**Background**

Makers of indoor mains equipment (power supplies, amplifiers, heaters) need a panel fuse holder for one glass cartridge fuse. The person using the equipment changes the fuse from the front, often with the supply still connected. We expect to make 500,000 a year.

We are a maker of electromechanical components, with moulding, press, turning, plating and assembly shops. Outside suppliers cover springs, rubber, castings, ceramics, wire forming and standard hardware.

**Goals**

- Hold a 6.35 x 31.8 mm fuse whose length may vary by 0.8 mm either way, and carry 16 A at 250 V.
- Open and close by bare hand in one movement without regripping, with a push of no more than 30 N. A straight pull or a knock must not open it.
- Bring the fuse out with the part that the user removes.
- Keep live metal out of a finger's reach, with the fuse in, out or on its way.

**Constraints**

- Panel: 1 to 3 mm thick, with an existing hole 12.8 mm in diameter and 12.0 mm across its flat. The holder goes in from the front, must not spin, and must keep dust out of the hole.
- In front of the panel: no more than 18 mm of projection and 20 mm of diameter. Behind it, the fixing must stay within 25 mm of diameter.
- Overall length with a fuse in place: no more than 58 mm.
- Wiring: two 6.3 x 0.8 mm quick-connect tabs to IEC 61210, each with 7.8 mm of blade. Each must stand a push of 96 N and a pull of 88 N.
- At least 3 mm between the bare terminals with the fuse out, as mains isolation asks.
- Plastics that hold live metal must be rated V-0.
- Indoor, dry use. The front need not be splash-proof.

# The design

**What the fuse and the tabs ask**

Two things make this harder than a tube with a contact at each end. The fuse's length varies by 1.6 mm in all, so one contact must follow it with a spring. And the tabs take 96 N when a receptacle is pushed on, several times any force a hand should need to open the holder. If that push reaches the lock, the lock has to bear it.

I want at least 8 N on the fuse's ends with the shortest fuse. The user must beat the spring with less than 30 N with the longest.

**How it opens**

A screw cap is the simplest lock, but even two turns of thread mean regripping. A snap-in cap opens in one movement, but its latch would have to hold the tab's 96 N plus the spring, well over 100 N, and still let go at 30 N. A bayonet separates the two: the lugs bear on solid metal, and the user only overcomes the spring.

The J slots turn the cap through 70 degrees nominally, and 80 with the lugs' play, so one twist does it. A 0.6 mm hump beside each seat means the cap must be pressed before it turns. The knob meets the collar after 1.1 mm.

**Where the spring goes**

A spring in the cap would let the rear tab stand still. But the spring I need is 7.6 mm long when locked, and there is 2.6 mm between the knob's front wall and the sleeve's floor. With the sleeve where it is, the cap would grow by 5 mm, taking the projection from 14.5 to 19.5 mm, over the limit. The sleeve could sit deeper instead, but the spring would still push the fuse out of the fingers that must carry it.

So the spring goes at the back, round a sliding contact stud that carries the end tab. The price is length behind the fuse, and a tab that moves: 1.6 mm from rest to locked, and up to 3.5 mm with a long fuse pressed home. Its wire needs slack.

The spring is 0.7 mm steel wire, 5.4 mm outside, with 4.5 active coils and a free length of 10.4 mm. That gives about 5.2 N/mm. Locked, it is compressed by 2.8 mm: 14.7 N. The shortest fuse gets 10.5 N. The longest, pressed home, needs 4.7 mm x 5.2 = about 25 N. The spring carries no current, so it can be plain nickel-plated steel.

**The metal round the mouth**

The front contact must carry 16 A, form the J slots and end in a 0.8 mm tab. One stamping would be neat, but a tube with a 0.8 mm wall and the same bore would be 10 mm across. That leaves 0.55 mm of plastic under the panel thread's flat. I split it: a 0.4 mm bayonet tube, 9.2 mm across, with a tail, and a 0.8 mm side terminal that clips round the barrel. A tongue on the terminal is pressed into an eye in the tail, so solder there only conducts.

A pull of 88 N on the side tab goes through the tongue to the tail and the step in the bore. Beside the eye the tail has 0.7 mm² left: 88 / 0.7 = 125 MPa, which brass bears easily. A push lands on the neck's shoulder.

The cap's sleeve is a U of 0.5 mm half-hard brass with two lugs, and two fingers that grip the ferrule. It is the most loaded piece. A push on the end tab passes through the fuse to the lugs: (96 + 19) / 2 = 57 N each with the longest fuse. At a lever of about 0.65 mm, on a leg 3 x 0.5 mm, bending gives 57 x 0.65 / 0.125 = 300 MPa, and tension adds 38. That is at the lower end of half-hard brass's yield, and the tight bend raises the 300 to about 400 at its inner face, which is past it.

The contacts and terminals are all tinned C260 brass. The narrowest single path is the strip in front of each bayonet seat, 2.8 x 0.4 = 1.1 mm², and two of those share the current. The tail carries all of it through 1.3 mm².

**Getting a nut past a tab**

The panel hole fixes the neck: a 1/2-24 thread, 12.6 mm across, with a flat 5.55 mm from the axis. A nut from behind clamps any panel in the range. But it must first pass the side tab, which stands 1.2 mm off the barrel to leave room for an insulated receptacle. On centre, the nut's 11.8 mm bore would hit the blade's corners. I therefore make the tab's root narrower, step the blade out at its far end, and ease the barrel's opposite side. The nut then passes 1.35 mm off centre, with just under 0.2 mm to spare.

**Plastics and dies**

At 500,000 a year, moulds and progressive dies are plain choices. The body is PPS-GF40, which is V-0 and melts at about 280 °C; PBT would melt below the solder. Two mould halves part through the flat and one long stepped core forms the bore, so the bore needs draft and every step must face the core's way. The lug bore gets its own flat under the thread's flat, where no lug passes. That keeps about 0.9 mm of wall there; a round bore would leave about 0.6.

The knob is PBT-GF30 V0, moulded along its axis with tapering ribs. The nut is PA6-GF30, as it touches no live metal. The stud is headed from wire, and the washer is cut from chloroprene sheet. Springs, solder and rubber are bought in; the user buys the fuse.

**Order of assembly**

1. Press the bayonet tube into the neck, tail first, on to its keys.
2. Push the side terminal over the barrel, press its tongue into the eye, and solder.
3. Drop in the spring and the stud. Hold the stud back on its stop, so that its fork stands clear of the barrel, and stake the end terminal in it.
4. Press the sleeve into the knob and heat-stake the knob's post through it.
5. Fit a fuse and the cap, and test.
6. Slip on the washer and run the nut on.

**Against the brief**

- Fuse length: met. The stud can move 2.2 mm back from locked, where 1.9 is needed, and 1.6 forward, where 0.8 is needed.
- 16 A at 250 V: not shown yet. The tail carries 16 / 1.3 = 12 A/mm²; temperature rise and insulation are to be tested.
- One movement: met, 80 degrees at most. Push: the spring asks about 25 N at worst; friction and the spring's tolerance come on top, so the 30 N limit is to be tested.
- Straight pull or knock: the lugs and humps hold the cap by shape; knocks are to be tested.
- Fuse comes out with the cap: by design. I estimate about 5 N a finger; to be tested.
- Touch: met only if the supply's live wire always goes to the end tab. With the cap out, the live stud lies 28 mm down a 6.6 mm bore. On the way out, the stud loses even the longest fuse after 2.4 mm, when the gap under the knob is 3.5 mm. Wired the other way round, the mouth is live and can shock whoever changes the fuse. A reversible plug can do the same, as it may put the fuse in the neutral and leave the mouth live through the load. So the barrel bears an L with an arrow to the end tab, for the supply's live wire, sunk 0.3 mm so that the nut still passes. The instructions must say the same and rule out reversible plugs. Neither can enforce it, so this stays open: the equipment makers must be asked whether their wiring and plugs always keep live on the end tab. If not, the mouth's metal must move out of a finger's reach.
- Panel: met. At 3 mm the nut has four turns engaged. The flat allows a few degrees of play but no spinning. Dust is to be tested: 1.7 N m on the nut gives about 675 N, or 9 MPa on the washer, which is a lot for rubber, so the collar needs a hard stop for the panel, or the nut a lower torque.
- Projection: met, 14.5 mm. Diameters: met, 17.7 mm in front, over the collar's gate mark, and 22 mm behind.
- Overall length: met at nominal sizes. It is 6.6 mm in front of the collar's face, 40 of body, 1.6 that the stud stands back and 8.8 of end tab: 57.0 mm, and 57.8 with the longest fuse. That is only 0.2 mm inside the limit, so the end tab has just the 7.8 mm of free blade that it needs, and the knob little room in front of its sleeve. The tolerances of knob, sleeve, stud and end tab must still be added up against that 0.2 mm. With 3.5 mm more blade and 1 mm more knob it would be 62.3. I have not shown that an insulated receptacle clears everything on so short a tab; that clearance and the grip on so low a knob are to be tested.
- Tabs: sizes met; the side blade narrows slightly over the 0.5 mm next to its root. The 88 N pulls give 125 MPa in the tail, 88 / (1.2 x 0.4) = 183 MPa where the tongue bears on its eye, and 31 MPa where the stud's head stops in the bore. These are moderate, but the side tab stands further out than the tail that holds it, which adds bending, so its push and pull are to be tested. The 96 N push on the end tab with a fuse in takes the sleeve's legs past yield inside their bends, so the sleeve needs thicker or stronger strip, and must then be tested. With the spring, that push also draws the tube forward against the tongue with 115 N: 164 MPa in the tail and 240 MPa on the tongue, still below yield. Wiring with the fuse out avoids both, as the tab's shoulders then rest on the barrel.
- Isolation: met, 3.3 mm between bare tabs. Inside, only about 0.8 mm of solid plastic parts the bayonet tube's tail from the live stud and ferrule, which is to be tested at high voltage. Bare receptacles could come within about 1 mm of each other, so the instructions must also ask for both to be insulated and the end tab swivelled parallel to the side tab.
- V-0: met by the body and the knob.

design.py (build123d, millimetres) builds the pieces and their assembly, and ends with product, the parts list, where each made piece names the folder of its shop programs. Its other words: bodies: what moves as one, the first standing still; joins: how the copies of a body hold; joints: a tree, each at 0 in the pose drawn; after: joints that move first; holds_by: the pair that keeps a setting, or hand, or load; flexible: thin and springy; stops: copies that meet at the end of a range; followers: pushed along until they touch; springs: their two ends; order: each copy with the way it comes from, and how far; show: about six seconds of the product at work; stands: false if it is held, hung or bolted down; mounted: what a wall, door or bench holds; set: formed after fitting; comes_out: pulls right out; part_of: the larger machine; in_place: wound, tied or threaded where it sits; yearly: how many are made in a year; spec: the ratings, loads, sizes and flows of such a product; turn: leaves its place by turning; lead: screwed in along its way.

FILE: design.py
"""Panel fuse holder with a bayonet cap, for 6.35 x 31.8 fuses, 250 V 16 A.

It stands assembled and locked. Each piece is built along z, from front to rear, with y up.
"""
from math import acos, asin, atan2, cos, degrees, hypot, radians, sin, sqrt, tan

from build123d import *


# Fuse, 3AG (1/4 x 1 1/4 inch)
FUSE_D, FUSE_L, FERRULE_L, FERRULE_T = 6.35, 31.8, 6.35, 0.3

# Panel thread, 1/2-24 UNS, for a 12.8 hole that is 12.0 across its flat
PITCH, THREAD_D, THREAD_DEPTH, THREAD_LAND = 25.4 / 24, 12.6, 0.65, 0.15
THREAD_FLAT, THREAD_START, THREAD_END = 5.55, 5 * PITCH, 17.5

# Body; lengths run from the collar's face
COLLAR_D, COLLAR_L = 17.5, 7
NECK_D, NECK_END = 11, 20
BARREL_D, BODY_L = 9.2, 40
GATE_D, GATE_Z, SEAM_W, SEAM_H = 1.2, 3.3, 0.2, 0.04
MOUTH_STEPS = [(12.7, 2.1), (11.8, 2.6), (11, 3.1)]  # diameter, depth
LUG_BORE_D, LUG_BORE_END = 10.7, 6.9
LUG_BORE_FLAT, ROOT_R = 4.8, 0.4  # the lug bore has a flat under the thread's, where no lug passes; both end in this radius
SPIGOT_D, SPIGOT_L = 12.7, 0.7
BORE_D, FUNNEL, POCKET_D, END_WALL, SLOT_PLAY = 6.6, 30, 5.6, 1.6, 0.1
BARREL_FLAT = 4.1  # leaves 1.2 under the side tab for an insulated receptacle
PASS_D, PASS_X = 11.4, 1.35  # the barrel's far side is eased to this circle, on which the nut passes the side tab
MARK_Z, MARK_W, MARK_H, MARK_LINE, MARK_DEPTH = 33.6, 1.8, 2.8, 0.5, 0.3  # an L for the live wire, sunk where the nut passes and the wall is thick
KEYWAY_W, KEYWAY_END = 3.7, 19  # for the bayonet tube's tail; it is roofed over 3.6 short of the shortest fuse's live ferrule
DRAFT, PRESS = 0.5, 0.08  # degrees; interference of the open-seamed tubes and band on their seats

# Quick-connect tabs, IEC 61210, 6.3 x 0.8; brass is bent at a radius of one thickness
TAB_W, TAB_T, TAB_L, TAB_CHAMFER = 6.35, 0.8, 7.8, 0.9
TAB_HOLE_D, TAB_HOLE_BACK = 1.8, 4.5

# End terminal, staked in a sprung contact stud; the fuse pushes both back by TRAVEL
END_L = 8.8  # behind the barrel with the fuse out; the stud's tail covers 1 of it, which leaves TAB_L free
TANG_W, TANG_L = 3, 2.1
STUD_D, STUD_HEAD_D, STUD_HEAD_T, STUD_EDGE = 3.2, 6.4, 1, 0.2
FORK_L, STAKE_D, STAKE_Z, STAKE_DEPTH = 3.1, 1.3, 1.6, 0.7
TRAVEL, OVERTRAVEL = 1.6, 2.2  # from rest to locked; on to the stop, which allows for the push and a fuse 0.8 long
SPRING_D, SPRING_WIRE, SPRING_COILS, SPRING_FREE = 5.4, 0.7, 4.5, 10.4  # 14.7 N locked; it carries no current

# Side terminal
BAND_W, BAND_FLAT, RELIEF_W, ROOT_CHAMFER, SIDE_TIP = 3.5, 3, 0.7, 0.5, 37.5
BAND_END = 174  # degrees that each arm reaches
ROOT_W, STEP, STEP_ANGLE = 5.4, 0.7, 25  # the root is narrower than the blade and steps out at its far end, so that the nut passes
WINDOW_W, WINDOW_Z, WINDOW_L = 2.5, 25.5, 2.8  # it stops short of the step's second bend
TONGUE_W, TONGUE_L = 1.2, 2
SOLDER_L, SOLDER_H, SOLDER_RUN = 5.8, 0.25, 0.8

# Bayonet tube; arcs in degrees
TUBE_T, TUBE_D, TUBE_FRONT = 0.4, 9.2, 2.3
ENTRY_AT, ENTRY_ARC, LEAD_IN = -30, 44, 0.4
TUBE_END, TUBE_SEAM, TAIL_ARC, EYE_ARC, EYE_BRIDGE = 12, 4, 42, 19, 1.2
KEYS_AT, KEY_ARC, KEY_L = (90, 270), 24, 1.5  # notches that key it in the body
LOCK_TURN, SEAT_Z, SEAT_ARC, HUMP, SLOT_FLOOR = 70, 5.1, 42, 0.6, 7.1

# Cap
KNOB_D, KNOB_FACE_D, KNOB_L, KNOB_RIM, KNOB_NOSE = 16.4, 14.5, 5.5, 1.2, 0.9
RIBS, RIB_FRONT_D, RIB_REAR_D, FLUTE_D, FLUTE_DEPTH = 48, 15.6, 16.2, 0.7, 0.3
PUSH = 1.1  # the gap between knob and collar, which meet when the cap is pressed home
KNOB_WALL, SKIRT_D, BOSS_D, BOSS_L = 1.5, 12.8, 10.2, 7.3
POST_D, HEAD_H, GUIDES, GUIDE_D, GUIDE_T = 1.5, 0.6, 6, 12.4, 0.9
SLEEVE_D, SLEEVE_L, SLEEVE_T, SLEEVE_BEND, FINGER_L, SLIT = 7.7, 8.1, 0.5, 0.4, 2.4, 0.4
LUG_W, LUG_REACH = 2.4, 4.95  # the lug's bend runs out in the seat's tumbled edge, so that its flat lies on the seat
LEG_W, SHOULDER_AT = 3, 55  # the leg bears a receptacle's push on the end tab; it narrows to the lug so many degrees round the bend
FLOOR_W, DISH_D, DISH_H = 4.6, 2.6, 0.7  # the fuse bears on the floor, round a dish for the knob's staked head
LEG_PLAY, WING_Z, WING_END = 0.05, 1.2, 88  # between leg and ferrule; foot of the wings; degrees that they reach
FINGER_END, GRIP = 133, 0.12  # degrees that a finger reaches; how far it is drawn into the ferrule
PAD_W, LIP_ROOT, LIP_L, LIP_ANGLE = 1.3, 0.2, 0.6, 15  # the flat end of a finger, and its flared lip, which clears the tube when a fuse spreads it

# Washer and nut; the nut's bore is sized to the panel thread
WASHER_D, WASHER_T, SQUEEZE = 16, 1, 0.15
FLANGE_D, FLANGE_T, NUT_AF, NUT_L = 22, 1.3, 19, 5
NUT_BORE, NUT_MOUTH, THREAD_PLAY = 11.8, 14, 0.12
LAND_D, LAND_H = 16.5, 0.15
PIP_D, PIP_H, PIP_R, PIP_ANGLES = 1.3, 0.35, 9.6, (30, 90, 210, 270)

# Worked out
KNOB_Z = -PUSH - KNOB_L
SLEEVE_Z = SEAT_Z + SLEEVE_T - SLEEVE_L
FUSE_Z = SLEEVE_Z + SLEEVE_T
CONTACT_Z = FUSE_Z + FUSE_L
SPRING_Z = CONTACT_Z + STUD_HEAD_T
WALL_Z = BODY_L - END_WALL
SPRING_L = WALL_Z - SPRING_Z
END_Z = BODY_L + TRAVEL
STUD_L = END_Z - TANG_L + FORK_L - CONTACT_Z
NUT_Z = COLLAR_L + WASHER_T - SQUEEZE + LAND_H
TAIL_END = WINDOW_Z + TONGUE_L + EYE_BRIDGE
TAB_X = TUBE_D / 2  # the side tab lies on the tube's tail
TUBE_R = TUBE_D / 2 - TUBE_T
BAND_R = (BARREL_D - PRESS) / 2
WING_R = SLEEVE_D / 2 - SLEEVE_T
LEG_X = FUSE_D / 2 + LEG_PLAY
LEG_CORNER_R = hypot(LEG_X - SLEEVE_BEND, LEG_W / 2) + SLEEVE_BEND + SLEEVE_T
SHOULDER = (LEG_W - LUG_W) / 2
LUG_ARC = 2 * degrees(asin(LUG_W / 2 / TUBE_R))
FINGER_Z = SLEEVE_L - SLEEVE_BEND - 2 * SLEEVE_T - FINGER_L
PAD_R = FUSE_D / 2 - GRIP
STEP_TANGENT = 1.5 * TAB_T * tan(radians(STEP_ANGLE / 2))  # from a corner of the step to the end of its bend

BOTTOM = (Align.CENTER, Align.CENTER, Align.MIN)
UPWARD = (Align.CENTER, Align.MIN)


def thread_groove(tip_r, mouth_r, start, turns):
    """A 60 degree right-hand groove, turn by turn; its middle crosses +x at z = start."""
    half = THREAD_LAND / 2
    wide = half + abs(mouth_r - tip_r) * tan(radians(30))
    with BuildPart(mode=Mode.PRIVATE) as turn:
        with BuildLine():
            Helix(PITCH, PITCH, tip_r)
        with BuildSketch(Plane.XZ):
            Polygon((tip_r, -half), (mouth_r, -wide), (mouth_r, wide), (tip_r, half), align=None)
        sweep(is_frenet=True)
    return [Pos(Z=start + k * PITCH) * turn.part for k in range(turns)]


def sector(r0, r1, z0, z1, middle, arc):
    """A piece of a ring about z."""
    with BuildPart(mode=Mode.PRIVATE) as piece:
        with BuildSketch(Plane.XZ.rotated((0, 0, middle - arc / 2))):
            Polygon((r0, z0), (r1, z0), (r1, z1), (r0, z1), align=None)
        revolve(axis=Axis.Z, revolution_arc=arc)
    return piece.part


def arm_corner(flat_x, flat_w, bend_r, radius):
    """The corner's angle and the short straight that lead from a flat into a circle about z."""
    centre = hypot(flat_x - bend_r, flat_w / 2)
    return degrees(atan2(flat_w / 2, flat_x - bend_r) + acos((radius - bend_r) / centre)), sqrt(centre**2 - (radius - bend_r) ** 2)


def curled_arm(t, flat_x, flat_w, bend_r, radius, end, pinch=0, pad=0):
    """The section of a strip with half a flat on +x and an arm, curled to the angle end at radius - pinch, which may run on straight."""
    corner, straight = arm_corner(flat_x, flat_w, bend_r, radius)
    with BuildSketch(mode=Mode.PRIVATE) as arm:
        with BuildLine():
            flat = Line((flat_x, 0), (flat_x, flat_w / 2))
            bend = JernArc(flat @ 1, flat % 1, bend_r, corner)
            run = PolarLine(bend @ 1, straight, 90 + corner)
            curl = JernArc(run @ 1, run % 1, radius - pinch, end - corner)
            if pad:
                PolarLine(curl @ 1, pad, 90 + end)
            offset(amount=t, side=Side.RIGHT)
        make_face()
    return arm.sketch


def finger_curl():
    """How much tighter than the wings a finger curls to bring its pad to PAD_R, and how far short of the point of contact the pad begins."""
    wrap = radians(FINGER_END - arm_corner(LEG_X, LEG_W, SLEEVE_BEND, WING_R)[0])
    pinch = (WING_R - PAD_R) / (1 - cos(wrap))
    return pinch, pinch * sin(wrap)


def tab_outline(root, tip):
    """A quick-connect blade along the sketch's y, with lead-in corners and a detent hole."""
    with BuildSketch(mode=Mode.PRIVATE) as tab:
        with Locations((0, root)):
            Rectangle(TAB_W, tip - root, align=UPWARD)
        chamfer(tab.vertices().group_by(Axis.Y)[-1], TAB_CHAMFER)
        with Locations((0, tip - TAB_HOLE_BACK)):
            Circle(TAB_HOLE_D / 2, mode=Mode.SUBTRACT)
    return tab.sketch


def round_corner(sketch, x, y, radius):
    fillet(sketch.vertices().sort_by_distance((x, y, 0))[0], radius)


def body_bore():
    """The room inside the body: stepped mouth, lug bore, keyed tube seat, funnel, fuse bore, spring pocket, stud hole and keyway."""
    slope, seat_r, stop_z, hole_r = tan(radians(DRAFT)), (TUBE_D - PRESS) / 2, SPRING_Z + OVERTRAVEL, STUD_D / 2 + SLOT_PLAY
    throat_r = BORE_D / 2 + (stop_z - TUBE_END) * slope
    points, z0 = [(0, 0)], 0
    for d, z1 in [*MOUTH_STEPS, (TUBE_D + 0.3, LUG_BORE_END)]:
        points += [(d / 2, z0), (d / 2 - (z1 - z0) * slope, z1)]
        z0 = z1
    points += [(seat_r, z0 + 0.3), (seat_r, TUBE_END), (TUBE_R, TUBE_END), (throat_r, TUBE_END + (TUBE_R - throat_r) / tan(radians(FUNNEL))),
               (BORE_D / 2, stop_z), (POCKET_D / 2 + (WALL_Z - stop_z) * slope, stop_z), (POCKET_D / 2, WALL_Z),
               (hole_r, WALL_Z), (hole_r, BODY_L), (0, BODY_L)]
    with BuildPart(mode=Mode.PRIVATE) as lug_bore:
        with BuildSketch(Plane.XY.offset(MOUTH_STEPS[-1][1])) as outline:
            Circle(LUG_BORE_D / 2)
            split(bisect_by=Plane.XZ.offset(-LUG_BORE_FLAT))
            fillet(outline.vertices().group_by(Axis.Y)[-1], 2)
        extrude(amount=LUG_BORE_END - MOUTH_STEPS[-1][1], taper=DRAFT)
        fillet(lug_bore.edges().group_by(Axis.Z)[-1], ROOT_R)
    with BuildPart(mode=Mode.PRIVATE) as bore:
        for z in (LUG_BORE_END, NECK_END):
            inset = (z - LUG_BORE_END) * slope
            with BuildSketch(Plane.XY.offset(z)):
                Circle(TUBE_D / 2 + 0.25 - inset)
                Rectangle(TUBE_D + 1, KEYWAY_W - 2 * inset, align=(Align.MAX, Align.CENTER), mode=Mode.INTERSECT)
        loft()
        with BuildSketch(Plane.XZ):  # the keyway's floor ramps up and leads the tail out over the barrel's wall
            Polygon((0, KEYWAY_END - TUBE_R), (TUBE_R, KEYWAY_END), (TUBE_R, NECK_END), (0, NECK_END), align=None)
        revolve(axis=Axis.Z, mode=Mode.SUBTRACT)
        with BuildSketch(Plane.XZ):
            Polygon(*points, align=None)
        revolve(axis=Axis.Z)
        add(lug_bore.part)
        for angle in KEYS_AT:
            add(sector(TUBE_R, TUBE_D, TUBE_END - KEY_L + SLOT_PLAY, TUBE_END, angle, KEY_ARC - 2), mode=Mode.SUBTRACT)
    return bore.part


def make_body():
    major, band_end, groove_end = THREAD_D / 2, NECK_END + BAND_W, TAIL_END + 0.3
    with BuildPart() as body:
        with BuildSketch(Plane.XZ) as shank:
            Polygon((0, COLLAR_L - 1), (major, COLLAR_L - 1), (major, THREAD_END - 0.8), (NECK_D / 2, THREAD_END), (NECK_D / 2, NECK_END),
                    (BARREL_D / 2, NECK_END), (BARREL_D / 2, BODY_L), (0, BODY_L), align=None)
            round_corner(shank, BARREL_D / 2, BODY_L, 0.4)
        revolve(axis=Axis.Z)
        for turn in thread_groove(major - THREAD_DEPTH, major + 0.05, THREAD_START, 12):
            add(turn, mode=Mode.SUBTRACT)
        Cylinder(SPIGOT_D / 2, COLLAR_L + SPIGOT_L, align=BOTTOM)
        with BuildSketch(Plane.YZ), Locations((THREAD_FLAT, COLLAR_L)):  # the flat runs into the collar with a radius
            RectangleRounded(THREAD_D, BODY_L, ROOT_R, align=(Align.MIN, Align.MIN))
        extrude(amount=THREAD_D, both=True, mode=Mode.SUBTRACT)
        with BuildSketch(Plane.XZ) as collar:
            Polygon((0, 0), (COLLAR_D / 2, 0), (COLLAR_D / 2, COLLAR_L - 0.05), (SPIGOT_D / 2, COLLAR_L), (0, COLLAR_L), align=None)
            fillet(collar.vertices().group_by(Axis.X)[-1], 0.2)
        revolve(axis=Axis.Z)
        with Locations(Location((0, COLLAR_D / 2 - 0.1, GATE_Z), (-90, 0, 0))):  # gate pip
            Cylinder(GATE_D / 2, 0.25, align=BOTTOM)
        with Locations((0, BARREL_D / 2, band_end)):  # mould line
            Box(SEAM_W, 2 * SEAM_H, BODY_L - band_end - 0.5, align=BOTTOM)
        with BuildSketch(Plane.XY.offset(band_end)):
            Circle(NECK_D / 2)
            with Locations((-PASS_X, 0)):
                Circle(PASS_D / 2, mode=Mode.SUBTRACT)
        extrude(amount=BODY_L, mode=Mode.SUBTRACT)
        with BuildSketch(Plane.YZ.offset(PASS_D / 2 - PASS_X - MARK_DEPTH)):  # an L, and an arrow to the end tab
            with Locations((0, MARK_Z)):
                Rectangle(MARK_W, MARK_LINE, align=UPWARD)
            with Locations(((MARK_LINE - MARK_W) / 2, MARK_Z)):
                Rectangle(MARK_LINE, MARK_H, align=UPWARD)
            arrow_z = MARK_Z + MARK_H + MARK_LINE
            Polygon((-MARK_W / 2, arrow_z), (MARK_W / 2, arrow_z), (0, arrow_z + MARK_W), align=None)
        extrude(amount=2 * MARK_DEPTH, mode=Mode.SUBTRACT)
        with Locations((-BARREL_FLAT, 0, groove_end)):
            Box(1, BARREL_D, BODY_L, align=(Align.MAX, Align.CENTER, Align.MIN), mode=Mode.SUBTRACT)
        with BuildSketch(Plane.XY.offset(NECK_END)):  # the tail runs on outside, in a groove under the band
            Rectangle(BARREL_D, KEYWAY_W, align=(Align.MAX, Align.CENTER))
            Circle(TUBE_R, mode=Mode.SUBTRACT)
        extrude(amount=groove_end - NECK_END, mode=Mode.SUBTRACT)
        add(body_bore(), mode=Mode.SUBTRACT)
    return body.part


def make_contact_stud(staked=True):
    """z = 0 is the face that the fuse bears on. Its forked tail takes the end terminal."""
    with BuildPart() as stud:
        with BuildSketch(Plane.XZ) as section:
            Polygon((0, 0), (STUD_HEAD_D / 2, 0), (STUD_HEAD_D / 2, STUD_HEAD_T), (STUD_D / 2, STUD_HEAD_T), (STUD_D / 2, STUD_L), (0, STUD_L), align=None)
            fillet(section.vertices().filter_by_position(Axis.X, 1, STUD_HEAD_D), STUD_EDGE)
        revolve(axis=Axis.Z)
        with Locations((0, 0, STUD_L - FORK_L)):
            Box(STUD_HEAD_D, TAB_T if staked else TAB_T + SLOT_PLAY, FORK_L, align=BOTTOM, mode=Mode.SUBTRACT)
        for way in (90, -90) if staked else ():  # two punches close the fork and drive its cheeks into the terminal's hole
            across = Location((0, 0, STUD_L - FORK_L + STAKE_Z), (way, 0, 0))
            with Locations(across):
                Cylinder(STAKE_D / 2, TAB_T / 2, align=BOTTOM)
            with Locations(across * Pos(Z=STUD_D / 2 - STAKE_DEPTH)):
                Cone(STAKE_D / 3, STAKE_D / 2, STAKE_DEPTH, align=BOTTOM, mode=Mode.SUBTRACT)
    return stud.part


def make_end_terminal():
    """z = 0 is at its shoulders, which stop on the barrel's end when the fuse is out."""
    with BuildPart() as terminal:
        with BuildSketch(Plane.XZ):
            add(tab_outline(0, END_L))
            with Locations((0, -TANG_L)):  # the tang lies in the stud's fork
                Rectangle(TANG_W, TANG_L, align=UPWARD)
            with Locations((0, STAKE_Z - TANG_L)):
                Circle(STAKE_D / 2, mode=Mode.SUBTRACT)
        extrude(amount=TAB_T / 2, both=True)
    return terminal.part


def make_side_terminal(staked=True):
    """z = 0 is the band's front edge."""
    window, tip, middle = WINDOW_Z - NECK_END, SIDE_TIP - NECK_END, -TAB_X - TAB_T / 2
    step_z, dip = tip - TAB_L - STEP_TANGENT, TUBE_T if staked else 0
    with BuildPart() as terminal:
        with BuildSketch(Plane.YZ) as outline:
            add(tab_outline(tip - TAB_L, tip))
            chamfer(outline.vertices().group_by(Axis.Y)[0], (TAB_W - ROOT_W) / 2)
            with Locations((0, BAND_W + RELIEF_W)):
                Rectangle(ROOT_W, tip - TAB_L - BAND_W - RELIEF_W, align=UPWARD)
            chamfer(outline.vertices().group_by(Axis.Y)[0], ROOT_CHAMFER)
            with Locations((0, BAND_W)):
                Rectangle(BAND_FLAT, RELIEF_W, align=UPWARD)
            with Locations((0, window)):
                RectangleRounded(WINDOW_W, WINDOW_L, TAB_T / 4, align=UPWARD, mode=Mode.SUBTRACT)
        extrude(amount=-BARREL_D)
        with BuildSketch(Plane.XZ):
            with BuildLine():
                FilletPolyline((middle, 0), (middle, step_z - STEP / tan(radians(STEP_ANGLE))), (middle - STEP, step_z), (middle - STEP, tip), radius=1.5 * TAB_T)
            trace(line_width=TAB_T)
        extrude(amount=TAB_W, both=True, mode=Mode.INTERSECT)
        with BuildSketch(Plane.XZ):  # the tongue in the window is pressed down into the eye of the tube's tail, and locks the two
            under = [(-TAB_X, window), (-TAB_X + dip, window + TONGUE_L)]
            Polygon(*under, *[(x - TAB_T, z) for x, z in reversed(under)], align=None)
        extrude(amount=TONGUE_W / 2, both=True)
        with BuildSketch():
            add(curled_arm(TAB_T, TAB_X, BAND_FLAT, TAB_T, BAND_R, BAND_END), rotation=180)
            mirror(about=Plane.XZ)
        extrude(amount=BAND_W)
    return terminal.part


def make_bayonet_tube():
    """z = 0 is the collar's face."""
    r0, r1 = TUBE_R, TUBE_D / 2
    with BuildPart() as tube:
        add(sector(r0, r1, TUBE_FRONT, TUBE_END, ENTRY_AT + 180, 360 - TUBE_SEAM))
        for entry in (ENTRY_AT, ENTRY_AT + 180):  # J slots: way in, way round, seat
            for z, turn, arc in ((0, 0, ENTRY_ARC), (SEAT_Z + HUMP, LOCK_TURN / 2, LOCK_TURN), (SEAT_Z, LOCK_TURN, SEAT_ARC)):
                add(sector(r0 - 1, r1 + 1, z, SLOT_FLOOR, entry + turn, arc), mode=Mode.SUBTRACT)
        chamfer(tube.edges().filter_by(GeomType.LINE).group_by(Axis.Z)[0], LEAD_IN)
        for angle in KEYS_AT:
            add(sector(r0 - 1, r1 + 1, TUBE_END - KEY_L, TUBE_END, angle, KEY_ARC), mode=Mode.SUBTRACT)
        add(sector(r0, r1, TUBE_END, TAIL_END, 180, TAIL_ARC))
        add(sector(r0 - 1, r1 + 1, WINDOW_Z - SLOT_PLAY, TAIL_END - EYE_BRIDGE, 180, EYE_ARC), mode=Mode.SUBTRACT)
    return tube.part

def make_solder():
    """A low dome over the band, which runs down beside the tongue and is drawn in between band and tail; z = 0 is the window's front edge."""
    with BuildPart() as solder:
        for rise, inset in ((0, 0), (0.65 * SOLDER_H, 0.8), (SOLDER_H, 2.2)):
            with BuildSketch(Plane.YZ.offset(-TAB_X - TAB_T - rise)), Locations((0, SOLDER_RUN - SOLDER_L / 2)):
                RectangleRounded(BAND_FLAT - inset, SOLDER_L - inset, (BAND_FLAT - inset) / 4)
        loft()
        for reach, length in ((TAB_X + TAB_T, SOLDER_RUN - TAB_T / 4), (TAB_X, SOLDER_L)):
            with BuildSketch(Plane.XY.offset(SOLDER_RUN)):
                Rectangle(reach, WINDOW_W, align=(Align.MAX, Align.CENTER))
                Rectangle(2 * TUBE_D, TONGUE_W, mode=Mode.SUBTRACT)
                Circle(TUBE_D / 2, mode=Mode.SUBTRACT)
            extrude(amount=-length)
    return solder.part

def make_knob(staked=True):
    """z = 0 is the face."""
    rim_z, seat_r, floor_z = KNOB_L - KNOB_RIM, (SLEEVE_D - PRESS) / 2, SLEEVE_Z - KNOB_Z
    with BuildPart() as knob:
        with BuildSketch(Plane.XZ) as section:
            Polygon((0, 0), (KNOB_FACE_D / 2, 0), (RIB_FRONT_D / 2 - FLUTE_DEPTH - 0.05, KNOB_NOSE), (RIB_FRONT_D / 2, KNOB_NOSE),
                    (RIB_REAR_D / 2, rim_z), (KNOB_D / 2, rim_z), (KNOB_D / 2, KNOB_L), (SKIRT_D / 2 + 0.2, KNOB_L), (SKIRT_D / 2, KNOB_WALL),
                    (BOSS_D / 2, KNOB_WALL), (BOSS_D / 2 - 0.1, BOSS_L), (seat_r + 0.2, BOSS_L), (seat_r, BOSS_L - 0.3), (seat_r, KNOB_WALL),
                    (0, KNOB_WALL), align=None)
            for d, z in ((KNOB_FACE_D, 0), (SKIRT_D, KNOB_WALL), (BOSS_D, KNOB_WALL), (SLEEVE_D, KNOB_WALL)):
                round_corner(section, d / 2, z, 0.4)
        revolve(axis=Axis.Z)
        with BuildPart(mode=Mode.PRIVATE) as flute:  # the flutes between the ribs follow the taper
            for z, d in ((KNOB_NOSE, RIB_FRONT_D), (rim_z, RIB_REAR_D)):
                with BuildSketch(Plane.XY.offset(z)), Locations((d / 2 + FLUTE_D / 2 - FLUTE_DEPTH, 0)):
                    Circle(FLUTE_D / 2)
            loft()
        with PolarLocations(0, RIBS):
            add(flute.part, mode=Mode.SUBTRACT)
        with BuildPart(mode=Mode.PRIVATE) as guide:  # ribs that centre the cap in the collar's mouth
            with BuildSketch(Plane.XZ):
                Polygon((seat_r + 0.8, KNOB_WALL), (SKIRT_D / 2 + 0.4, KNOB_WALL), (SKIRT_D / 2 + 0.4, KNOB_L), (GUIDE_D / 2, KNOB_L),
                        (GUIDE_D / 2 - 0.02, BOSS_L), (seat_r + 0.8, BOSS_L), align=None)
            extrude(amount=GUIDE_T / 2, both=True)
        with PolarLocations(0, GUIDES):
            add(guide.part)
        with BuildSketch(Plane.XY.offset(floor_z)):  # room for the corners of the sleeve's legs
            Circle(LEG_CORNER_R + SLOT_PLAY / 2)
            Rectangle(BOSS_D, 2 * LEG_W, mode=Mode.INTERSECT)
        extrude(amount=BOSS_L, mode=Mode.SUBTRACT)
        with BuildSketch(Plane.XY.offset(floor_z + WING_Z)):  # a ledge seats the sleeve's wings, and its slot keys the legs
            Circle(seat_r + 0.5)
            Circle(LEG_X + SLOT_PLAY / 2, mode=Mode.SUBTRACT)
            Rectangle(BOSS_D, LEG_W + 1.5 * SLOT_PLAY, mode=Mode.SUBTRACT)
        extrude(amount=KNOB_WALL - floor_z - WING_Z, taper=-DRAFT)
        with BuildSketch(Plane.XY.offset(floor_z - DISH_H)):  # a cross of ribs bears the sleeve's dish
            with PolarLocations(0, 2, angular_range=180):
                Rectangle(SLEEVE_D + 1, GUIDE_T)
        extrude(amount=KNOB_WALL - floor_z + DISH_H, taper=-DRAFT)
        with Locations((0, 0, floor_z - DISH_H + SLEEVE_T)):  # the post is melted to a head, which lies below the fuse's seat
            head = Cone(DISH_D / 2, DISH_D / 2 + HEAD_H, HEAD_H, align=BOTTOM, mode=Mode.ADD if staked else Mode.PRIVATE)
        with BuildSketch(Plane.XY.offset(KNOB_WALL)) as post:
            Circle(POST_D / 2)
        extrude(amount=floor_z - DISH_H + SLEEVE_T - KNOB_WALL + (0 if staked else head.volume / post.sketch.area))
    return knob.part


def make_sleeve():
    """A U of strip. Each leg has a lug at its tip, two wings that curl into a tube, and a long finger that grips the fuse. z = 0 is under the floor."""
    outer, tight, wide, (pinch, short) = LEG_X + SLEEVE_T, SLEEVE_BEND, SLEEVE_BEND + SLEEVE_T, finger_curl()
    with BuildPart(mode=Mode.PRIVATE) as side:
        with BuildSketch(Plane.XZ) as leg:
            Polygon((0, 0), (outer, 0), (outer, SLEEVE_L - SLEEVE_T), (LUG_REACH, SLEEVE_L - SLEEVE_T), (LUG_REACH, SLEEVE_L),
                    (LEG_X, SLEEVE_L), (LEG_X, SLEEVE_T), (0, SLEEVE_T), align=None)
            for x, z, r in ((LEG_X, SLEEVE_T, tight), (outer, 0, wide), (outer, SLEEVE_L - SLEEVE_T, tight), (LEG_X, SLEEVE_L, wide)):
                round_corner(leg, x, z, r)
        extrude(amount=LEG_W / 2, both=True)
        with BuildSketch(Plane((outer + tight, 0, SLEEVE_L - wide)).rotated((0, SHOULDER_AT - 90, 0))):  # the shoulders stay inside the tube's bore
            Polygon((-SHOULDER / 2, LEG_W / 2), (SHOULDER / 2, LUG_W / 2), (LUG_REACH, LUG_W / 2), (LUG_REACH, LEG_W / 2), align=None)
            mirror(about=Plane.XZ)
        extrude(amount=LUG_REACH, both=True, mode=Mode.SUBTRACT)
        with BuildSketch(Plane.XY.offset(WING_Z)):
            add(curled_arm(SLEEVE_T, LEG_X, LEG_W, SLEEVE_BEND, WING_R, WING_END))
            mirror(about=Plane.XZ)
        extrude(amount=FINGER_Z - SLIT - WING_Z)
        with BuildSketch(Plane.XY.offset(FINGER_Z)):
            add(curled_arm(SLEEVE_T, LEG_X, LEG_W, SLEEVE_BEND, WING_R, FINGER_END, pinch, PAD_W))
        extrude(amount=FINGER_L)
        with BuildSketch(Plane.XZ.rotated((0, 0, FINGER_END)).offset(short)):  # the lip leads the ferrule in
            with BuildLine():
                root = PolarLine((PAD_R, FINGER_Z + FINGER_L), LIP_ROOT, 90)
                flare = JernArc(root @ 1, root % 1, wide, -LIP_ANGLE)
                PolarLine(flare @ 1, LIP_L, 90 - LIP_ANGLE)
                offset(amount=SLEEVE_T, side=Side.RIGHT)
            make_face()
        extrude(amount=-PAD_W)
    with BuildPart() as sleeve:
        with PolarLocations(0, 2):
            add(side.part.mirror(Plane.XZ))
        with BuildSketch() as floor:
            Rectangle(FLOOR_W, FLOOR_W)
            chamfer(floor.vertices(), (FLOOR_W - LEG_W) / 2)
        extrude(amount=SLEEVE_T)
        for z, mode in ((0, Mode.ADD), (SLEEVE_T, Mode.SUBTRACT)):
            with Locations((0, 0, z - DISH_H)):
                Cone(DISH_D / 2, DISH_D / 2 + DISH_H, DISH_H, align=BOTTOM, mode=mode)
        Hole((POST_D + SLOT_PLAY) / 2)
    return sleeve.part


def ring(outer_d, inner_d, length):
    with BuildPart() as tube:
        with BuildSketch():
            Circle(outer_d / 2)
            Circle(inner_d / 2, mode=Mode.SUBTRACT)
        extrude(amount=length)
    return tube.part


def make_spring():
    return ring(SPRING_D, SPRING_D - 2 * SPRING_WIRE, SPRING_L)


def make_washer():
    return ring(WASHER_D, THREAD_D, WASHER_T)


def make_nut():
    """z = 0 is the flange's face."""
    root, mouth, bore = THREAD_D / 2 + THREAD_PLAY, NUT_MOUTH / 2, NUT_BORE / 2
    with BuildPart() as nut:
        with BuildSketch(Plane.XY.offset(FLANGE_T)):
            RegularPolygon(NUT_AF / 2, 6, major_radius=False, rotation=30)
        extrude(amount=NUT_L - FLANGE_T, taper=1)
        fillet(nut.edges().group_by(Axis.Z)[1], 2)
        fillet(nut.faces().sort_by(Axis.Z)[-1].edges(), 0.4)
        Cylinder(FLANGE_D / 2, FLANGE_T, align=BOTTOM)
        fillet(nut.faces().filter_by(Plane.XY).sort_by(Axis.Z)[1].inner_wires()[0].edges(), 0.25)
        with Locations((0, 0, -LAND_H)):
            Cylinder(LAND_D / 2, LAND_H, align=BOTTOM)
        with Locations([Rot(Z=angle) * Pos(PIP_R, 0, -PIP_H) for angle in PIP_ANGLES]):  # pips bite on the panel
            Cone(PIP_D / 4, PIP_D / 2, PIP_H, align=BOTTOM)
        with BuildSketch(Plane.XZ):
            Polygon((0, -LAND_H), (mouth, -LAND_H), (bore, 0.3), (bore, NUT_L - 0.3), (mouth, NUT_L), (0, NUT_L), align=None)
        revolve(axis=Axis.Z, mode=Mode.SUBTRACT)
        for turn in thread_groove(root, root - THREAD_DEPTH, THREAD_START + 1.5 * PITCH - NUT_Z, 7):  # in step with the body's thread
            add(turn, mode=Mode.SUBTRACT)
    return nut.part


def make_fuse_glass():
    return ring(FUSE_D - 2 * FERRULE_T, FUSE_D - 2, FUSE_L - 2 * FERRULE_T)


def make_fuse_link():
    """Both ferrules and the wire between them."""
    with BuildPart() as link:
        with Locations((0, 0, 0), (0, 0, FUSE_L - FERRULE_L)):
            Cylinder(FUSE_D / 2, FERRULE_L, align=BOTTOM)
        fillet(link.edges().group_by(Axis.Z)[0] + link.edges().group_by(Axis.Z)[-1], FERRULE_T)
        with Locations((0, 0, FERRULE_T)):
            Cylinder(FUSE_D / 2 - FERRULE_T, FUSE_L - 2 * FERRULE_T, align=BOTTOM, mode=Mode.SUBTRACT)
        Cylinder(0.2, FUSE_L, align=BOTTOM)
    return link.part


AXIS_Z = FLANGE_D / 2
LYING = Plane(origin=(0, 0, AXIS_Z), x_dir=(0, 1, 0), z_dir=(1, 0, 0)).location
LOCKED = LYING * Rot(Z=ENTRY_AT + LOCK_TURN)

if __name__ == "__main__":
    assembly = Compound(children=[
        LYING * make_body(),  # Body-1
        LYING * Pos(Z=SPRING_Z) * make_spring(),  # Spring-1
        LYING * Pos(Z=CONTACT_Z) * make_contact_stud(),  # Contact stud-1
        LYING * Pos(Z=END_Z) * make_end_terminal(),  # End terminal-1
        LYING * Pos(Z=NECK_END) * make_side_terminal(),  # Side terminal-1
        LYING * make_bayonet_tube(),  # Bayonet tube-1
        LYING * Pos(Z=WINDOW_Z) * make_solder(),  # Solder-1
        LOCKED * Pos(Z=KNOB_Z) * make_knob(),  # Knob-1
        LOCKED * Pos(Z=SLEEVE_Z) * make_sleeve(),  # Sleeve-1
        LYING * Pos(Z=FUSE_Z) * make_fuse_link(),  # Fuse link-1
        LYING * Pos(Z=FUSE_Z + FERRULE_T) * make_fuse_glass(),  # Fuse glass-1
        LYING * Pos(Z=COLLAR_L) * make_washer(),  # Washer-1
        LYING * Pos(Z=NUT_Z) * make_nut(),  # Nut-1
    ])

FUSE = "glass cartridge fuse 6.35 x 31.8, 250 V 10 A"
ON_AXIS, REAR, FRONT = [0, 0, AXIS_Z], [1, 0, 0], [-1, 0, 0]
TURN_RANGE = [-LOCK_TURN - (ENTRY_ARC - LUG_ARC) / 2, (SEAT_ARC - LUG_ARC) / 2]
NUT_RUN, PULL = THREAD_END + 1 - NUT_Z, CONTACT_Z + 4
NUT_OFF = 360 * NUT_RUN / PITCH
NUT_PATH = [[NUT_RUN, 0, 0], [1.5, -0.35, 0], [3.2, 0, 0], [0.8, 0.35 - PASS_X, 0], [32, 0, 0]]  # it passes the side tab off centre

product = {
    "name": "Panel fuse holder",
    "yearly": 500000,
    "pieces": {
        "Body": {"folder": "body", "material": "PPS-GF40", "finish": "black plastic"},  # V-0 by nature; it melts at 280 C and bears the soldering
        "Contact stud": {"folder": "contact_stud", "material": "brass C260", "finish": "tin", "set": True},
        "End terminal": {"folder": "end_terminal", "material": "brass C260", "finish": "tin"},
        "Side terminal": {"folder": "side_terminal", "material": "brass C260", "finish": "tin", "set": True},
        "Bayonet tube": {"folder": "bayonet_tube", "material": "brass C260", "finish": "tin"},
        "Solder": {"bought": "solder Sn99Cu1", "material": "tin", "finish": "tin", "grams": 0.03},  # bought as wire, drawn as it sets
        "Knob": {"folder": "knob", "material": "PBT-GF30 V0", "finish": "black plastic", "set": True},
        "Sleeve": {"folder": "sleeve", "material": "brass C260", "finish": "tin", "flexible": True},  # only its two fingers give
        "Spring": {"folder": "spring", "material": "spring steel", "finish": "nickel"},
        "Fuse link": {"bought": FUSE, "material": "brass", "finish": "nickel", "grams": 0.9},  # the user's fuse; its wire is drawn as one with the ferrules
        "Fuse glass": {"bought": FUSE, "material": "glass", "finish": "clear", "grams": 0.9},
        "Washer": {"folder": "washer", "material": "rubber CR", "finish": "black rubber"},
        "Nut": {"folder": "nut", "material": "PA6-GF30", "finish": "black plastic"},
    },
    "bodies": {"holder": ["Body-1"], "contact": ["Contact stud-1", "End terminal-1"], "fuse": ["Fuse link-1", "Fuse glass-1"],
               "cap": ["Knob-1", "Sleeve-1"], "nut": ["Nut-1"]},
    "joins": [
        ["Contact stud-1", "End terminal-1", "stake"],
        # Sprung fits centre the tube and the band. The tongue ties them together between the bore's step and the neck's shoulder
        ["Bayonet tube-1", "Body-1", "press"],
        ["Side terminal-1", "Body-1", "press"],
        ["Side terminal-1", "Bayonet tube-1", "stake"],
        ["Bayonet tube-1", "Side terminal-1", "solder"],
        ["Solder-1", "Side terminal-1", "solder"],
        ["Solder-1", "Bayonet tube-1", "solder"],
        ["Sleeve-1", "Knob-1", "press"],  # a sprung fit that centres it; the staked head holds it
        ["Knob-1", "Sleeve-1", "stake"],
    ],
    "joints": [
        # A J-shaped way: it turns only when pressed in, and comes out only when turned back
        {"name": "cap", "type": "turn-slide", "on": "holder", "moves": "cap", "at": ON_AXIS, "axis": REAR, "comes_out": True,
         "range": {"slide": [-PULL - SLEEVE_L, PUSH], "turn": TURN_RANGE}, "after": {"cap.slide": PUSH, "cap.turn": -LOCK_TURN},
         "holds_by": ["Sleeve-1", "Bayonet tube-1"]},
        {"name": "fuse", "type": "slide", "on": "cap", "moves": "fuse", "at": ON_AXIS, "axis": REAR, "range": [0, SLEEVE_L], "comes_out": True,
         "after": {"cap.turn": -LOCK_TURN, "cap.slide": -PULL - SLEEVE_L}, "holds_by": ["Sleeve-1", "Fuse link-1"]},
        # The round stud also lets the end tab swivel to suit its wire
        {"name": "contact", "type": "slide", "on": "holder", "moves": "contact", "at": ON_AXIS, "axis": REAR, "range": [-TRAVEL, OVERTRAVEL]},
        # Drawn run up to the washer; in use a panel of 0.8 to 3.2 lies between them
        {"name": "nut", "type": "screw", "on": "holder", "moves": "nut", "at": ON_AXIS, "axis": REAR, "pitch": PITCH,
         "range": [0, NUT_OFF], "comes_out": True, "holds_by": ["Washer-1", "Nut-1"]},
    ],
    "stops": [{"joint": "cap.slide", "at": PUSH, "between": ["Knob-1", "Body-1"]},
              *[{"joint": "cap.turn", "at": angle, "between": ["Sleeve-1", "Bayonet tube-1"]} for angle in TURN_RANGE],
              {"joint": "fuse", "at": 0, "between": ["Fuse link-1", "Sleeve-1"]},
              {"joint": "contact", "at": -TRAVEL, "between": ["End terminal-1", "Body-1"]},
              {"joint": "contact", "at": OVERTRAVEL, "between": ["Contact stud-1", "Body-1"]}],
    "followers": [{"joint": "contact", "between": ["Contact stud-1", "Fuse link-1"], "toward": -1}],
    "springs": [{"copy": "Spring-1", "from": ["contact", [SPRING_Z, 0, AXIS_Z]], "to": ["holder", [WALL_Z, 0, AXIS_Z]]}],
    "order": [
        {"put": ["Body-1"]},
        {"put": ["Bayonet tube-1"], "from": FRONT, "travel": 32},
        {"put": ["Side terminal-1"], "from": REAR, "travel": 22},
        {"put": ["Solder-1"], "in_place": "poured"},  # melted on with an iron
        {"put": ["Spring-1"], "from": FRONT, "travel": 42},
        {"put": ["Contact stud-1"], "from": FRONT, "travel": 50},  # a mandrel holds it on its stop, so that its fork is staked clear of the barrel
        {"put": ["End terminal-1"], "from": REAR, "travel": 6},
        {"group": "cap", "steps": [
            {"put": ["Sleeve-1"]},
            {"put": ["Knob-1"], "from": FRONT, "travel": 10},
            {"put": ["Fuse link-1", "Fuse glass-1"], "from": REAR, "travel": 10}]},
        # It is pressed in past the humps while it turns
        {"put": ["@cap"], "turn": {"at": ON_AXIS, "axis": REAR, "angle": -LOCK_TURN}, "from": FRONT, "travel": PULL},
        {"put": ["Washer-1"], "from": REAR, "travel": 50},
        {"put": ["Nut-1"], "path": NUT_PATH, "lead": PITCH, "at": ON_AXIS},
    ],
    "show": [
        {"move": {"cap.slide": PUSH}, "seconds": 0.4},
        {"move": {"cap.turn": -LOCK_TURN}, "seconds": 0.6},
        {"move": {"cap.slide": -PULL, "nut": NUT_OFF}, "seconds": 2},
        {"move": {"cap.slide": PUSH, "nut": 0}, "seconds": 2},
        {"move": {"cap.turn": 0}, "seconds": 0.6},
        {"move": {"cap.slide": 0}, "seconds": 0.4},
    ],
    "spec": {"volts": 250, "size": [57, 22, 22], "grams": 13,
             "loads": [{"on": "Knob-1", "newtons": 25, "way": REAR}, {"joint": "nut", "newton_metres": 1.7},
                       *[{"on": tab, "newtons": newtons, "way": way}  # a receptacle is pushed on and pulled off, IEC 61210
                         for tab in ("End terminal-1", "Side terminal-1") for newtons, way in ((96, FRONT), (88, REAR))]]},
    "part_of": "equipment panel",
    "stands": False,
    "mounted": ["Body-1"],
}
